To: Design
Subject: Focusable 0.5X camera adapter for trinocular stereo microscopes

Laboratories and repair benches want a small camera on the photo port of their stereo microscope. A 1/2 inch sensor (8 mm diagonal) sees only the middle of the picture, so we need a C-mount camera adapter that halves the image and can be focused. We plan 3,000 a year at a factory cost of 45 euros, optics included.

**Port.** Female M28 x 0.75, 6 mm deep, under a flat face. The image forms 95 mm above that face, give or take 5 mm between stands. Light for the sensor's field is at most 14 mm wide over the first 30 mm.

**Camera.** C-mount, socket 5 mm deep, sensor 17.526 mm behind the mounting face. Up to 0.5 kg, centre of mass up to 40 mm above that face. The body is up to 65 mm square and starts 10 mm above the face.

**Targets**
- Ratio 0.5 within 10%, wherever it is focused.
- Camera face at most 45 mm above the port face.
- Body at most 50 mm across; below the camera, nothing beyond 40 mm from the axis, because of the eyepiece tubes.
- At most 170 g.
- Whole focusing range in under one turn, at 0.05 to 0.2 N m, and the setting stays.
- The picture can be turned upright and the camera lifted off without tools and without unscrewing it. Securing it takes at most 0.2 N m from the fingers.
- It holds the camera with the port tilted level, and while a camera is screwed on at 0.7 N m.
- Users screw the adapter in by whatever they grip, with up to 1 N m. That must do no harm.
- Indoors, 5 to 40 °C, wiped with 70% ethanol.

We have CNC mills and lathes, a press, a laser cutter, a small moulding shop and an assembly bench. Regular suppliers cover castings, plating and anodising, gaskets and die-cut parts, springs, fasteners, rubber and catalogue optics.

## Design

**Where the lens has to sit**

A positive lens in the converging light brings the image nearer and makes it smaller. For a ratio of 0.5 it stands one focal length f before the port's own image, and the new image forms f/2 behind it. The camera face then lies 95 - f/2 - 17.5 mm above the port face.

- f = 60 mm gives 47.5 mm, over the limit of 45.
- f = 100 mm gives 27.5 mm, but puts the lens 5 mm below the port face, down in the thread where no ring can reach it.
- f = 75 mm gives 40 mm, with the lens about 20 mm above the port face.

I take a bought cemented achromat, 20 mm across and f 75 mm. The openings on both sides of it are 16 mm, for light that is 14 mm wide.

**How far it must move**

Near mid travel, 1 mm of lens movement shifts the final image by 0.75 mm, and 1 mm of error in the port's image shifts it by 0.25 mm. The 5 mm spread each way therefore needs about 1.7 mm of lens travel each way. I allow 2.5 mm, which leaves room for errors in lens and camera. The ratio is 1 - (lens to sensor)/f, so it runs from 1 - 40/75 = 0.47 to 1 - 35/75 = 0.53. A travel of 4 mm each way would miss the 10% limit.

**Move the lens, not the camera**

A focusing thread under the camera would have to carry 5 N at 40 mm, or 200 N mm, through a running fit, and its play would tilt the picture. The lens and its carrier weigh under 50 g, so the lens moves and the camera stands on fixed pieces.

A lens cell in a plain 0.75 mm thread would need 6.7 turns for 5 mm and would spin the lens. Instead, the ring has one helical groove of 6 mm lead in its bore. A 2.5 mm steel pin in the carrier reaches that groove through a straight slot in the guide tube. The slot keeps the carrier from turning, and 300 degrees of ring give 5 mm.

The pin is pushed about 16 mm off the axis. With friction of 0.2 the carrier jams if it is guided over less than 2 x 0.2 x 16 = 6.4 mm. It is 20 mm long and has 0.05 mm of play.

**Stops that spare the cam**

Someone will screw the adapter in by the ring. A 2 mm pin in the base's shoulder therefore runs in an arc groove in the ring's lower face, 19.1 mm from the axis. At 1 N m it takes 1,000/19.1 = 52 N. That acts about 1.2 mm above the shoulder and bends the pin to 80 MPa. The guide slot leaves the follower another 0.6 mm at each end, so the cam takes no stop load.

**Drag that holds the focus**

The ring turns between two 0.5 mm PET washers, with a bought wave washer above. I estimate its force at 14 N. With friction of 0.15 at two faces of about 18 mm radius, that gives 14 x 0.15 x 36 = 76 N mm. The carrier's weight turns the ring back with less than 1 N mm. A ring pulled upwards meets the collar after 0.3 mm, before the wave washer is flat.

**Turning and lifting off the camera**

A fixed camera thread with a lock ring would move the sensor 0.794 mm for each turn of the picture, and the camera would still have to be unscrewed. So the camera thread is on a separate insert, 29.95 mm across, that drops 8 mm into a seat in the upper collar. An M4 x 0.5 thumbscrew enters a groove round the insert. Half a turn back frees it to swivel while it stays captive; three turns let it out.

Opposite the screw the seat is hollowed 0.2 mm, so the insert bears on two edges 52 degrees to each side, as in a vee block. At 0.15 N m the screw pushes with about 150/(0.2 x 4) = 188 N. With friction of 0.15 the insert then holds 188 x 0.15 x (14 + 15/cos 52°) = 1.1 N m. In a plain round seat it would hold 0.8 N m, hardly more than the 0.7 N m of screwing on a camera.

With the port level, the camera's 5 N tips the insert about its lower land with 5 x 48 = 240 N mm. The screw resists with 188 x 3.2 = 600 N mm.

**Materials and processes**

Every piece we make, apart from the flat washers, is round and carries fits or threads. At 3,000 a year a casting die would be spread thinly, and its castings would still need turning on every fit. So I turn them, and mill only what isn't round: slots, flutes, notches, the carrier's flat and the hollow in the seat.

Base, ring, collar, insert and retainer are 6061-T6, black anodised. They weigh about 100 g; in brass they would weigh over 300 g and break the mass limit alone. The carrier is brass, which slides well in an anodised bore, and costs 35 g. The thumbscrew is nickel-plated brass, turned from rod sold ready knurled.

Turning asks for a relief wherever a thread ends at a shoulder, and for fits that must be concentric to be cut in one chucking. The cam groove runs out at both ends of the bore, so that the tool can leave and the ring can be wound on over the follower.

**Bought parts**

Achromat, wave washer and two ISO 2338 pins (2.5 x 8 and 2 x 6), all catalogue items.

**Order of assembly**

1. Press the stop pin into the base and lay the lower PET washer on the shoulder.
2. Slide in the greased carrier and press the follower in through the slot.
3. Seat the lens, crown side down, and run in the retainer lightly with thread locker.
4. Hold the carrier at mid travel and wind the ring down until the stop pin lies in its groove.
5. Add the upper PET washer and the wave washer, then screw the collar home with low-strength locker.
6. Drop in the insert and fit the thumbscrew.

**Check against the brief**

- Ratio: met, 0.47 to 0.53 over the travel, where 0.45 to 0.55 is allowed.
- Port image at 90 to 100 mm: met by thin-lens sums, which give 88 to 103 mm; to be confirmed on a microscope.
- Light 14 mm wide: met, 16 mm clear.
- Port and camera threads: met. The spigot is 5 mm long in 6, the camera thread 3.8 in 5.
- Camera face: met, 39.7 mm above the port face, limit 45.
- Body: met, 44 mm of 50. The thumbscrew reaches 34.4 mm from the axis, and 35.9 mm when backed out three turns, of 40.
- Mass: met, 147 g of 170.
- Focusing: 300 degrees, met. Torque about 0.08 N m and a setting that stays: to be tested with the real wave washer and grease.
- Turn and lift off without tools: met. Three turns by hand draw the thumbscrew back 1.5 mm, out of a groove 1 mm deep.
- Holding at 0.2 N m or less: to be tested, since it rests on friction; by the sums above 0.15 N m is enough.
- 1 N m while screwing in: to be tested at the round end of the ring's stop groove, where I estimate about 250 MPa of contact pressure against the 490 or so at which yielding starts. The stop pin itself has ample margin, 80 MPa against the 250 or so at which mild steel yields. The thumbscrew, pushed at its end as a lever, takes 29 N and bends to about 110 MPa at its shank, below the 170 or more at which half-hard brass yields. The collar only tightens on its own thread, and a gripped camera slips at about 1.1 N m.
- 5 to 40 °C and ethanol: to be tested on finish and thread locker.
- 45 euros: not costed. Before release it needs suppliers' prices and our machining and assembly times. Catalogue optics and pins, bought knurled rod and the absence of casting or moulding tools serve it.

**What I accept**

- The follower has 0.1 mm of play in its groove and 0.2 mm across its slot, together up to 7 degrees of lost motion when the ring reverses. With the port upright, the carrier's weight keeps the pin on the lower flank.
- A camera forced sideways beyond what the clamp holds can tilt by about 0.4 degrees.
- The thumbscrew's 6 mm head needs a firm pinch: 0.15 N m takes 25 N along the knurl on each side.
- Nothing seals against liquid, so the adapter is wiped and never soaked.

design.py (build123d, millimetres) builds the pieces and their assembly, and ends with product, the parts list, where each made piece names the folder of its shop programs. Its other words: bodies: what moves as one, the first standing still; joins: how the copies of a body hold; joints: a tree, each at 0 in the pose drawn; after: joints that move first; holds_by: the pair that keeps a setting, or hand, or load; flexible: thin and springy; stops: copies that meet at the end of a range; couples: gears, screws, belts and cables; order: each copy with the way it comes from, and how far; show: about six seconds of the product at work; stands: false if it is held, hung or bolted down; mounted: what a wall, door or bench holds; comes_out: pulls right out; prop: only held or worked on; part_of: the larger machine; carries: the load of its use; yearly: how many are made in a year; spec: the ratings, loads, sizes and flows of such a product; turn: leaves its place by turning; lead: screwed in along its way.

FILE: design.py
"""Focusable 0."""
from math import cos, degrees, radians, sin, sqrt, tan

from build123d import *


BODY_D = 42
EDGE = 0.2                                      # break on turned edges
LEAD_IN = 0.5                                   # chamfer at thread starts and mouths
PLAY = 0.05                                     # fits that centre lens, collar and insert, off the shaft, or for the lens added to the bore
FREE_PLAY = 0.1                                 # the ring's journal and cam, with room for the anodising
CLEAR = 0.2                                     # between pieces that only pass each other
RELIEF_W, RELIEF_DEPTH = 1.3, 0.55              # thread reliefs

# Base
PORT_D, PORT_PITCH, PORT_L = 28, 0.75, 5
BORE = 24.5
FLANGE_H = 7.5
JOURNAL_D = 31                                  # guide tube
NECK_D, NECK_PITCH, NECK_L = 30, 0.75, 4.5      # thread for the collar
PILOT_D, PILOT_L = 28.5, 2                      # centres the collar
OVERRUN = 0.5                                   # of the guide slot, past each end of the travel

# Focus ring
RING_D, RING_H, RING_GAP = 44, 23, 0.3
BEVEL_ANGLE = 30
FLUTES, FLUTE_R, FLUTE_DEPTH, FLUTE_START = 24, 3, 0.5, 10
RECESS_D = 40                                   # runs round the collar's skirt
CAM_LEAD, CAM_DEPTH = 6, 1.7                    # one right-hand cam groove
CAM_MOUTH = 1.8                                 # chamfers that trim the groove's ends
FOCUS_TURN, STOP_R, STOP_DEPTH = 300, 19.1, 2   # arc groove in the lower face, for the stop pin

# Upper collar
COLLAR_H = 8
SEAT_D, SEAT_DEPTH = 30, 8
FLOOR_T, FLOOR_BORE, REGISTER_L = 1.5, 22, 1.5
SCALLOP_D, SCALLOP_AT, SCALLOP_Z = 29.4, 0.5, 0.1                   # hollows the seat opposite the thumbscrew

# C-mount insert
C_D, C_PITCH, C_L, C_FLANGE_FOCAL = 25.4, 0.794, 3.8, 17.526        # C-mount, 1-32 UN-2A
INSERT_H, INSERT_BORE = 8.4, 21
VEE_DEPTH, VEE_FLAT = 1, 3                      # clamping groove with 45 degree flanks
NOTCH_SPAN = 27                                 # over two spanner notches in the foot

# The user's camera, the heaviest that the adapter is rated for
CAMERA_W, CAMERA_H, CAMERA_GRAMS = 65, 55, 500
CAMERA_R, CAMERA_EDGE = 10, 2
NOSE_D, NOSE_L = 32, 10
SOCKET_L, CHAMBER_D = 5, 22                     # C-mount, 1-32 UN-2B, and the room before the sensor

# Thumbscrew
KNOB_D, KNOB_L, KNOB_EDGE = 6, 11.5, 0.3
RIBS, RIB_R, RIB_ROOT_R = 24, 0.35, 0.1         # straight knurl, pitch 0.8
THUMB_D, THUMB_PITCH, THUMB_L = 4, 0.5, 9       # M4 x 0.5 inside the collar
SHANK_D, SHANK_L = 3.3, 2                       # between thread and head
TIP_D = 2.8                                     # flat point, which bears on the groove's floor
FREE_TURNS = 3                                  # to clear the insert
TAKE_UP = 0.04                                  # the point is drawn so far past first touch, for the insert's play

# Lens, carrier and retainer
RATIO = 0.5                                     # 1 - lens-to-sensor distance / focal length, at mid travel
LENS_D, LENS_T, LENS_F, LENS_BACK_F = 20, 6.5, 75, 71.8
CROWN_R, FLINT_R = 46.5, 95.5
APERTURE = 16
CARRIER_H, LENS_SEAT, LENS_LEAD_IN = 20, 11, 0.3
FLAT_AT = 11.9                                  # a flat lets air past the carrier and clears the slot's edges
CELL_D, CELL_PITCH, CELL_L, CELL_RELIEF = 21, 0.5, 4.5, 0.8         # retainer thread
RETAINER_H, NOTCH_W, NOTCH_DEPTH = 3, 1.5, 0.8

# ISO 2338 pins, pressed into reamed blind holes
FOLLOWER_D, FOLLOWER_L = 2.5, 8
FOLLOWER_AT = 8.5                               # above the carrier's foot
STOP_D, STOP_L = 2, 6
TIGHT, REAMER_ROOM = 0.01, 0.3                  # the holes are so much smaller and deeper

# Washers
WASHER_ID, WASHER_OD, WASHER_T = 31.3, 39.6, 0.5
WAVE_ID, WAVE_OD, WAVE_T, WAVES = 33, 39, 0.3, 3
WAVE_FREE, WAVE_GAP = 2, 1                      # free and fitted height
WAVE_PRESS = 0.2                                # drawn so far into the washer that it presses on

# Worked out
TRAVEL = CAM_LEAD * FOCUS_TURN / 360
CAM_W, SLOT_W, STOP_W = FOLLOWER_D + FREE_PLAY, FOLLOWER_D + CLEAR, STOP_D + CLEAR
STOP_ARC = FOCUS_TURN - degrees(CLEAR / STOP_R)
FOLLOWER_X = JOURNAL_D / 2 + CAM_DEPTH - CLEAR - FOLLOWER_L
SKIRT_D, INSERT_D = RECESS_D - CLEAR, SEAT_D - PLAY
TIP_X = INSERT_D / 2 - VEE_DEPTH - TAKE_UP
BEVEL_H = (RING_D - BODY_D) / 2 / tan(radians(BEVEL_ANGLE))
FLUTE_AT = RING_D / 2 - FLUTE_DEPTH + FLUTE_R
CROWN_SAG = CROWN_R - sqrt(CROWN_R**2 - APERTURE**2 / 4)
FLINT_SAG = FLINT_R - sqrt(FLINT_R**2 - APERTURE**2 / 4)

# Heights above the spigot's end
FLANGE_Z = PORT_L + FLANGE_H
RING_Z = FLANGE_Z + WASHER_T
STOP_Z = RING_Z + STOP_DEPTH - 2 * CLEAR - STOP_L
COLLAR_Z = RING_Z + RING_H + RING_GAP
FLOOR_Z = COLLAR_Z + COLLAR_H - SEAT_DEPTH
TUBE_Z = FLOOR_Z - FLOOR_T
NECK_Z = TUBE_Z - PILOT_L
SKIRT_Z = NECK_Z - NECK_L
STEP_Z = SKIRT_Z - WAVE_GAP - WASHER_T
THUMB_Z = COLLAR_Z + COLLAR_H / 2
VEE_Z = THUMB_Z - VEE_FLAT / 2
SHOULDER_Z = FLOOR_Z + INSERT_H
LENS_Z = round(SHOULDER_Z + C_FLANGE_FOCAL - LENS_F * (1 - RATIO) + LENS_F - LENS_BACK_F - LENS_T, 1)
CARRIER_Z = LENS_Z + CROWN_SAG - LENS_SEAT
RETAINER_Z = LENS_Z + LENS_T - FLINT_SAG
FOLLOWER_Z = CARRIER_Z + FOLLOWER_AT

UP = (Align.CENTER, Align.CENTER, Align.MIN)
DOWN = (Align.CENTER, Align.CENTER, Align.MAX)


def half_section(outline):
    """Half section of a turned piece, from its corners: (diameter, z) or (diameter, z, chamfer)."""
    with BuildSketch(Plane.XZ) as section:
        Polygon(*[(d / 2, z) for d, z, *_ in outline], align=None)
        for d, z, *size in outline:
            if size:
                chamfer(section.vertices().sort_by_distance((d / 2, z, 0))[0], size[0])
    return section.sketch


def make_base():
    port_relief, neck_relief = PORT_D - 2 * RELIEF_DEPTH, NECK_D - 2 * RELIEF_DEPTH
    with BuildPart() as base:
        revolve(half_section([
            (BORE, 0, EDGE), (PORT_D, 0, LEAD_IN), (PORT_D, PORT_L - RELIEF_W),
            (port_relief, PORT_L - RELIEF_W), (port_relief, PORT_L),
            (BODY_D, PORT_L, EDGE), (BODY_D, FLANGE_Z, EDGE), (JOURNAL_D - FREE_PLAY, FLANGE_Z),
            (JOURNAL_D - FREE_PLAY, SKIRT_Z - RELIEF_W, EDGE), (neck_relief, SKIRT_Z - RELIEF_W), (neck_relief, SKIRT_Z),
            (NECK_D, SKIRT_Z), (NECK_D, NECK_Z, LEAD_IN), (PILOT_D - PLAY, NECK_Z), (PILOT_D - PLAY, TUBE_Z, EDGE),
            (BORE, TUBE_Z, EDGE)]), Axis.Z)
        # Guide slot: it keeps the follower from turning
        with BuildSketch(Plane.YZ), Locations((0, FOLLOWER_Z)):
            SlotCenterToCenter(TRAVEL + 2 * OVERRUN, SLOT_W, rotation=90)
        extrude(amount=JOURNAL_D, mode=Mode.SUBTRACT)
        with Locations((STOP_R, 0, FLANGE_Z)):
            Hole((STOP_D - TIGHT) / 2, FLANGE_Z - STOP_Z + REAMER_ROOM)
    return base.part


def make_focus_ring():
    step = STEP_Z - RING_Z
    with BuildPart() as groove:
        with BuildLine():
            helix = Helix(CAM_LEAD, CAM_LEAD, JOURNAL_D / 2)
        with BuildSketch(Plane.XZ), Locations((JOURNAL_D / 2, 0)):
            Rectangle(2 * CAM_DEPTH, CAM_W)
        sweep(path=helix, is_frenet=True)
    with BuildPart() as ring:
        revolve(half_section([
            (JOURNAL_D, 0, CAM_MOUTH), (BODY_D, 0), (RING_D, BEVEL_H), (RING_D, RING_H - BEVEL_H), (BODY_D, RING_H),
            (RECESS_D, RING_H, EDGE), (RECESS_D, step), (JOURNAL_D, step, CAM_MOUTH)]), Axis.Z)
        with PolarLocations(FLUTE_AT, FLUTES, FLUTE_START):
            Cylinder(FLUTE_R, RING_H, align=UP, mode=Mode.SUBTRACT)
        with Locations([(0, 0, FOLLOWER_Z - RING_Z + turn * CAM_LEAD) for turn in range(-2, 2)]):
            add(groove.part, mode=Mode.SUBTRACT)
        # Stop groove: its ends meet the pin in the base, so that the cam takes no stop load
        with BuildSketch():
            SlotArc(CenterArc((0, 0), STOP_R, -STOP_ARC / 2, STOP_ARC, mode=Mode.PRIVATE), STOP_W)
        extrude(amount=STOP_DEPTH, mode=Mode.SUBTRACT)
    return ring.part


def make_upper_collar():
    foot, roof, floor = SKIRT_Z - COLLAR_Z, TUBE_Z - COLLAR_Z, FLOOR_Z - COLLAR_Z
    relief, register = NECK_D + 2 * EDGE, roof - REGISTER_L
    with BuildPart() as collar:
        revolve(half_section([
            (NECK_D, foot, EDGE), (SKIRT_D, foot, EDGE), (SKIRT_D, 0), (BODY_D, 0, EDGE), (BODY_D, COLLAR_H, EDGE),
            (SEAT_D, COLLAR_H, LEAD_IN), (SEAT_D, floor), (FLOOR_BORE, floor, EDGE), (FLOOR_BORE, roof),
            (PILOT_D, roof), (PILOT_D, register, EDGE), (relief, register), (relief, register - RELIEF_W),
            (NECK_D, register - RELIEF_W)]), Axis.Z)
        # The thumbscrew presses both lands of the insert against the scallop's two edges, as in a vee block
        with Locations((-SCALLOP_AT, 0, floor + SCALLOP_Z)):
            Cylinder(SCALLOP_D / 2, SEAT_DEPTH, align=UP, mode=Mode.SUBTRACT)
        with Locations(Plane.YZ.offset(BODY_D / 2)), Locations((0, THUMB_Z - COLLAR_Z)):
            Cylinder(THUMB_D / 2, (BODY_D - FLOOR_BORE) / 2, align=DOWN, mode=Mode.SUBTRACT)
    return collar.part


def make_insert():
    d, relief = INSERT_D, C_D - 2 * RELIEF_DEPTH
    root, root_z, top = d - 2 * VEE_DEPTH, VEE_Z - FLOOR_Z, INSERT_H + C_L
    with BuildPart() as insert:
        revolve(half_section([
            (INSERT_BORE, 0, EDGE), (d, 0, EDGE), (d, root_z - VEE_DEPTH), (root, root_z), (root, root_z + VEE_FLAT),
            (d, root_z + VEE_FLAT + VEE_DEPTH), (d, INSERT_H, EDGE), (relief, INSERT_H), (relief, INSERT_H + RELIEF_W),
            (C_D, INSERT_H + RELIEF_W), (C_D, top, LEAD_IN), (INSERT_BORE, top, EDGE)]), Axis.Z)
        with BuildSketch():
            SlotOverall(NOTCH_SPAN, NOTCH_W)
        extrude(amount=NOTCH_DEPTH, mode=Mode.SUBTRACT)
    return insert.part


def make_thumbscrew():
    top, blank, corner = THUMB_L + KNOB_L, KNOB_D + 2 * EDGE, KNOB_EDGE + EDGE
    with BuildPart() as screw:
        revolve(half_section([
            (0, 0), (THUMB_D, 0, (THUMB_D - TIP_D) / 2), (THUMB_D, THUMB_L - SHANK_L),
            (SHANK_D, THUMB_L - SHANK_L), (SHANK_D, THUMB_L), (blank, THUMB_L, corner), (blank, top, corner), (0, top)]), Axis.Z)
        with BuildSketch() as knurl:
            Circle(KNOB_D / 2 - RIB_R)
            with PolarLocations(KNOB_D / 2 - RIB_R, RIBS):
                Circle(RIB_R)
            roots = knurl.vertices().filter_by(lambda v: Vector(v).length < (KNOB_D - RIB_R) / 2)
            fillet(roots, RIB_ROOT_R)
        extrude(amount=top, mode=Mode.INTERSECT)
    return screw.part


def make_lens_carrier():
    d, thread_z, relief = BORE - PLAY, CARRIER_H - CELL_L, CELL_D + EDGE
    with BuildPart() as carrier:
        revolve(half_section([
            (APERTURE, 0, EDGE), (d, 0, LEAD_IN), (d, CARRIER_H, EDGE), (CELL_D, CARRIER_H), (CELL_D, thread_z),
            (relief, thread_z), (relief, thread_z - CELL_RELIEF), (LENS_D + PLAY, thread_z - CELL_RELIEF, LENS_LEAD_IN),
            (LENS_D + PLAY, LENS_SEAT), (APERTURE, LENS_SEAT)]), Axis.Z)
        split(bisect_by=Plane.YZ.offset(FLAT_AT), keep=Keep.BOTTOM)
        with Locations(Plane.YZ.offset(FLAT_AT)), Locations((0, FOLLOWER_AT)):
            Hole((FOLLOWER_D - TIGHT) / 2, FLAT_AT - FOLLOWER_X + REAMER_ROOM)
    return carrier.part


def make_lens_retainer():
    with BuildPart() as retainer:
        revolve(half_section([(APERTURE, 0), (CELL_D, 0, EDGE), (CELL_D, RETAINER_H, EDGE), (APERTURE, RETAINER_H)]), Axis.Z)
        with Locations((0, 0, RETAINER_H)):
            Box(BODY_D, NOTCH_W, NOTCH_DEPTH, align=DOWN, mode=Mode.SUBTRACT)
    return retainer.part


def make_thrust_washer():
    with BuildPart() as washer:
        with BuildSketch():
            Circle(WASHER_OD / 2)
            Circle(WASHER_ID / 2, mode=Mode.SUBTRACT)
            with Locations((STOP_R, 0)):        # notch for the stop pin
                Circle(STOP_W / 2 + CLEAR, mode=Mode.SUBTRACT)
        extrude(amount=WASHER_T)
    return washer.part


def make_wave_washer():
    rise = (WAVE_GAP + WAVE_PRESS - WAVE_T) / 2
    angles = [radians(a) for a in range(0, 360, 10)]
    rims = [Edge.make_spline([(d / 2 * cos(a), d / 2 * sin(a), rise * (1 + cos(WAVES * a))) for a in angles], periodic=True)
            for d in (WAVE_ID, WAVE_OD)]
    with BuildPart() as washer:
        add(Solid.extrude(Face.make_surface_from_curves(*rims), (0, 0, WAVE_T)))
    return washer.part


def make_achromat():
    with BuildPart() as lens:
        Cylinder(LENS_D / 2, LENS_T, align=UP)
        for radius, centre in ((CROWN_R, CROWN_R), (FLINT_R, LENS_T - FLINT_R)):
            with Locations((0, 0, centre)):
                Sphere(radius, mode=Mode.INTERSECT)
    return lens.part


def make_pin(d, length):
    with BuildPart() as pin:
        Cylinder(d / 2, length, align=UP)
        chamfer(pin.edges().filter_by(GeomType.CIRCLE), d / 10)
    return pin.part


def make_camera():
    with BuildPart() as camera:
        with BuildSketch(Plane.XY.offset(NOSE_L)):
            RectangleRounded(CAMERA_W, CAMERA_W, CAMERA_R)
        extrude(amount=CAMERA_H)
        chamfer(camera.edges().filter_by(Plane.XY), CAMERA_EDGE)
        Cylinder(NOSE_D / 2, NOSE_L, align=UP)
        Cylinder(C_D / 2, SOCKET_L, align=UP, mode=Mode.SUBTRACT)
        Cylinder(CHAMBER_D / 2, C_FLANGE_FOCAL, align=UP, mode=Mode.SUBTRACT)
    return camera.part


if __name__ == "__main__":
    washer = make_thrust_washer()
    assembly = Compound(children=[
        Location() * make_base(),  # Base-1
        Pos(0, 0, RING_Z) * make_focus_ring(),  # Focus ring-1
        Pos(0, 0, COLLAR_Z) * make_upper_collar(),  # Upper collar-1
        Pos(0, 0, FLOOR_Z) * make_insert(),  # C-mount insert-1
        Pos(TIP_X, 0, THUMB_Z) * Rot(0, 90, 0) * make_thumbscrew(),  # Thumbscrew-1
        Pos(0, 0, CARRIER_Z) * make_lens_carrier(),  # Lens carrier-1
        Pos(0, 0, LENS_Z) * make_achromat(),  # Achromat-1
        Pos(0, 0, RETAINER_Z) * make_lens_retainer(),  # Lens retainer-1
        Pos(FOLLOWER_X, 0, FOLLOWER_Z) * Rot(0, 90, 0) * make_pin(FOLLOWER_D, FOLLOWER_L),  # Follower pin-1
        Pos(STOP_R, 0, STOP_Z) * make_pin(STOP_D, STOP_L),  # Stop pin-1
        *[Pos(0, 0, z) * washer for z in (FLANGE_Z, STEP_Z)],  # Thrust washer
        Pos(0, 0, STEP_Z + WASHER_T - WAVE_PRESS) * make_wave_washer(),  # Wave washer-1
        Pos(0, 0, SHOULDER_Z) * make_camera(),  # Camera-1
    ])


def thread(male, d, pitch, start, end):
    """A thread along the piece's own axis."""
    return {"male": male, "d": d, "pitch": pitch, "from": [0, 0, start], "to": [0, 0, end]}


ALUMINIUM, BLACK = "aluminium 6061-T6", "black anodised"
X, Z = [1, 0, 0], [0, 0, 1]
TOUCH, FREE = 360 * TAKE_UP / THUMB_PITCH, 360 * FREE_TURNS
OUT = 360 * round((BODY_D / 2 - TIP_X) / THUMB_PITCH)
PORT_TURN, CAMERA_TURN = 360 * round((PORT_L - LEAD_IN) / PORT_PITCH), 360 * round(C_L / C_PITCH)
END = FOCUS_TURN / 2
USUAL = "turns worked; torque estimated, as usual for such adapters"
AT_KNOB = {"grip": "Thumbscrew-1", "at": [TIP_X + THUMB_L + KNOB_L / 2, 0, THUMB_Z + KNOB_D / 2], "hold": "Base-1",
           "by": [["Thumbscrew-1", "C-mount insert-1"], "thread friction under the clamping force"]}
AT_CAMERA = {"grip": "Camera-1", "at": [0, -CAMERA_W / 2, SHOULDER_Z + NOSE_L + CAMERA_H / 2], "hold": "Base-1"}
IN_SEAT = {**AT_CAMERA, "by": [["C-mount insert-1", "Upper collar-1"]], "source": "worked"}
WEIGHT = 5                                      # of camera and insert, in newtons

product = {
    "name": "C-mount camera adapter 0.5X",
    "yearly": 3000,
    "pieces": {
        "Base": {"folder": "base", "material": ALUMINIUM, "finish": BLACK, "threads": [
            thread(True, PORT_D, PORT_PITCH, 0, PORT_L - RELIEF_W), thread(True, NECK_D, NECK_PITCH, SKIRT_Z, NECK_Z)]},
        "Focus ring": {"folder": "focus_ring", "material": ALUMINIUM, "finish": BLACK},
        "Upper collar": {"folder": "upper_collar", "material": ALUMINIUM, "finish": BLACK, "threads": [
            thread(False, NECK_D, NECK_PITCH, SKIRT_Z - COLLAR_Z, TUBE_Z - REGISTER_L - RELIEF_W - COLLAR_Z),
            {"male": False, "d": THUMB_D, "pitch": THUMB_PITCH,
             "from": [SEAT_D / 2, 0, THUMB_Z - COLLAR_Z], "to": [BODY_D / 2, 0, THUMB_Z - COLLAR_Z]}]},
        "C-mount insert": {"folder": "insert", "material": ALUMINIUM, "finish": BLACK, "threads": [
            thread(True, C_D, C_PITCH, INSERT_H + RELIEF_W, INSERT_H + C_L)]},
        "Thumbscrew": {"folder": "thumbscrew", "material": "brass C360", "finish": "nickel", "threads": [
            thread(True, THUMB_D, THUMB_PITCH, 0, THUMB_L - SHANK_L)]},
        "Lens carrier": {"folder": "lens_carrier", "material": "brass C360", "finish": "black oxide", "threads": [
            thread(False, CELL_D, CELL_PITCH, CARRIER_H - CELL_L, CARRIER_H)]},
        "Lens retainer": {"folder": "lens_retainer", "material": ALUMINIUM, "finish": BLACK, "threads": [
            thread(True, CELL_D, CELL_PITCH, 0, RETAINER_H)]},
        "Thrust washer": {"folder": "thrust_washer", "material": "PET", "finish": "black plastic"},
        "Achromat": {"bought": f"cemented achromatic lens {LENS_D} mm, f {LENS_F} mm, anti-reflection coated",
                     "material": "glass", "finish": "clear", "grams": 6},
        "Wave washer": {"bought": f"wave washer {WAVE_ID} x {WAVE_OD} x {WAVE_T}, free height {WAVE_FREE}",
                        "material": "spring steel", "finish": "blackened steel", "flexible": True},
        "Follower pin": {"bought": f"ISO2338 {FOLLOWER_D}x{FOLLOWER_L}"},
        "Stop pin": {"bought": f"ISO2338 {STOP_D}x{STOP_L}"},
        "Camera": {"bought": "C-mount camera", "prop": True, "material": "aluminium", "finish": "aluminium",
                   "grams": CAMERA_GRAMS, "threads": [thread(False, C_D, C_PITCH, 0, SOCKET_L)]},
    },
    "bodies": {
        "frame": ["Base-1"],
        "ring": ["Focus ring-1"],
        "carrier": ["Lens carrier-1", "Achromat-1", "Lens retainer-1", "Follower pin-1"],
        "insert": ["C-mount insert-1"],
        "thumbscrew": ["Thumbscrew-1"],
        "camera": ["Camera-1"],
    },
    "joins": [["Follower pin-1", "Lens carrier-1", "press"], ["Stop pin-1", "Base-1", "press"],
              ["Lens retainer-1", "Lens carrier-1", "glue"], ["Upper collar-1", "Base-1", "glue"]],
    "joints": [
        # The wave washer presses the greased ring between both thrust washers; one pair is named
        {"name": "focus", "type": "hinge", "on": "frame", "moves": "ring", "at": [0, 0, RING_Z], "axis": Z,
         "range": [-END, END], "holds_by": ["Thrust washer-2", "Focus ring-1"]},
        {"name": "lens", "type": "slide", "on": "frame", "moves": "carrier", "at": [0, 0, FOLLOWER_Z], "axis": Z,
         "range": [-TRAVEL / 2, TRAVEL / 2]},
        {"name": "clamp", "type": "screw", "on": "frame", "moves": "thumbscrew", "at": [BODY_D / 2, 0, THUMB_Z], "axis": X,
         "pitch": THUMB_PITCH, "range": [0, OUT], "comes_out": True,
         "holds_by": ["Thumbscrew-1", "C-mount insert-1"]},
        # The hand holds only the lift; the thumbscrew holds the turn, which is endless and free after half a turn back
        {"name": "camera", "type": "turn-slide", "on": "frame", "moves": "insert", "at": [0, 0, FLOOR_Z], "axis": Z,
         "range": {"slide": [0, INSERT_H], "turn": [-180, 180]}, "after": {"clamp": FREE}, "comes_out": True,
         "holds_by": "hand"},
        {"name": "mount", "type": "screw", "on": "insert", "moves": "camera", "at": [0, 0, SHOULDER_Z], "axis": Z,
         "pitch": C_PITCH, "range": [0, CAMERA_TURN], "comes_out": True, "holds_by": ["Camera-1", "C-mount insert-1"]},
    ],
    "couples": [{"follows": "lens", "drive": "focus", "ratio": -CAM_LEAD / 360, "between": ["Follower pin-1", "Focus ring-1"]}],
    "stops": [
        *[{"joint": "focus", "at": end, "between": ["Focus ring-1", "Stop pin-1"]} for end in (-END, END)],
        {"joint": "clamp", "at": 0, "between": ["Thumbscrew-1", "C-mount insert-1"]},
        {"joint": "camera.slide", "at": 0, "between": ["C-mount insert-1", "Upper collar-1"]},
        {"joint": "mount", "at": 0, "between": ["Camera-1", "C-mount insert-1"]},
    ],
    # Threaded pieces are screwed home, and each travel starts well clear of the rest
    "order": [
        {"put": ["Base-1"]},
        {"put": ["Stop pin-1"], "from": Z, "travel": 30},
        {"put": ["Thrust washer-1"], "from": Z, "travel": 27},
        {"put": ["Lens carrier-1"], "from": Z, "travel": 33},
        {"put": ["Follower pin-1"], "from": X, "travel": 15},
        {"put": ["Achromat-1"], "from": Z, "travel": 48},
        {"put": ["Lens retainer-1"], "from": Z, "travel": 53},
        # The carrier is held at mid travel while the ring is wound down over the follower
        {"put": ["Focus ring-1"], "from": Z, "travel": 75, "lead": CAM_LEAD, "at": [0, 0, 0]},
        {"put": ["Thrust washer-2"], "from": Z, "travel": 90},
        {"put": ["Wave washer-1"], "from": Z, "travel": 95},
        {"put": ["Upper collar-1"], "from": Z, "travel": 100},
        {"put": ["C-mount insert-1"], "from": Z, "travel": 120},
        {"put": ["Thumbscrew-1"], "from": X, "travel": 10},
        {"put": ["Camera-1"], "from": Z, "travel": 130},
    ],
    "show": [
        {"move": {"focus": END}, "seconds": 1},
        {"move": {"focus": -END}, "seconds": 1.5},
        {"move": {"focus": 0, "clamp": FREE}, "seconds": 1},
        {"move": {"camera.slide": INSERT_H, "camera.turn": 90}, "seconds": 1},
        {"move": {"camera.slide": 0, "camera.turn": 0}, "seconds": 1},
        {"move": {"clamp": 0}, "seconds": 1},
    ],
    "stands": False,
    "mounted": ["Base-1"],
    "part_of": "trinocular stereo microscope",
    "carries": [{"on": ["C-mount insert-1"], "newtons": 5}],
    "spec": {
        "size": [None, RING_D, SHOULDER_Z + C_L],
        "grams": 147,
        "mates": [["C-mount insert-1", "C-mount male"], ["Base-1", f"M{PORT_D}x{PORT_PITCH}"]],
        "wetted": [],
        "meets": ["ethanol"],
        "range_c": [5, 40],
        "work": [{"drive": "focus", "by": "finger", "out": "lens", "travel": TRAVEL, "newtons": 1}],
        "loads": [{"on": "C-mount insert-1", "newtons": 5, "way": X, "at": [0, 0, SHOULDER_Z + C_L]},
                  {"joint": "clamp", "newton_metres": 0.2},
                  {"joint": "focus", "newton_metres": 1}],      # against a stop, if the adapter is tightened by its ring
        "acts": [
            {"act": "screw into the photo port", "mate": "M28x0.75 photo port", "from": 0, "to": PORT_TURN,
             "grip": "Base-1", "at": [BODY_D / 2, 0, PORT_L + FLANGE_H / 2], "by": ["thread friction", "shoulder on the port"],
             "curve": [[0, 10], [PORT_TURN - 10, 20], [PORT_TURN, 1000]], "source": USUAL},
            {"act": "screw on the camera", "joint": "mount", "from": CAMERA_TURN, "to": 0, **AT_CAMERA,
             "by": [["Camera-1", "C-mount insert-1"], "thread friction"],
             "curve": [[CAMERA_TURN, 10], [10, 20], [0, 700]], "source": USUAL},
            {"act": "loosen the thumbscrew", "joint": "clamp", "from": 0, "to": FREE, **AT_KNOB,
             "curve": [[0, 100], [TOUCH, 3], [FREE, 2]], "source": USUAL},
            {"act": "lift the insert with the camera", "joint": "camera.slide", "from": 0, "to": INSERT_H, **IN_SEAT,
             "curve": [[0, WEIGHT], [INSERT_H, WEIGHT]]},
            {"act": "seat the camera", "joint": "camera.slide", "from": INSERT_H, "to": 0, **IN_SEAT,
             "curve": [[INSERT_H, -WEIGHT], [0, -WEIGHT]]},
            {"act": "focus", "joint": "focus", "from": -END, "to": END,
             "grip": "Focus ring-1", "at": [0, -RING_D / 2, RING_Z + RING_H / 2], "hold": "Base-1",
             "by": ["Wave washer-1", ["Thrust washer-1", "Focus ring-1"], ["Thrust washer-2", "Focus ring-1"], "grease"],
             "curve": [[-END, 100], [5 - END, 80], [END - 1, 80], [END, 200]], "source": "worked"},
            {"act": "turn the picture upright", "joint": "camera.turn", "from": 0, "to": 90, **IN_SEAT,
             "curve": [[0, 24], [90, 20]]},
            {"act": "tighten the thumbscrew", "joint": "clamp", "from": FREE, "to": 0, **AT_KNOB,
             "curve": [[FREE, 2], [TOUCH, 3], [0, 150]], "source": USUAL},
        ],
    },
}
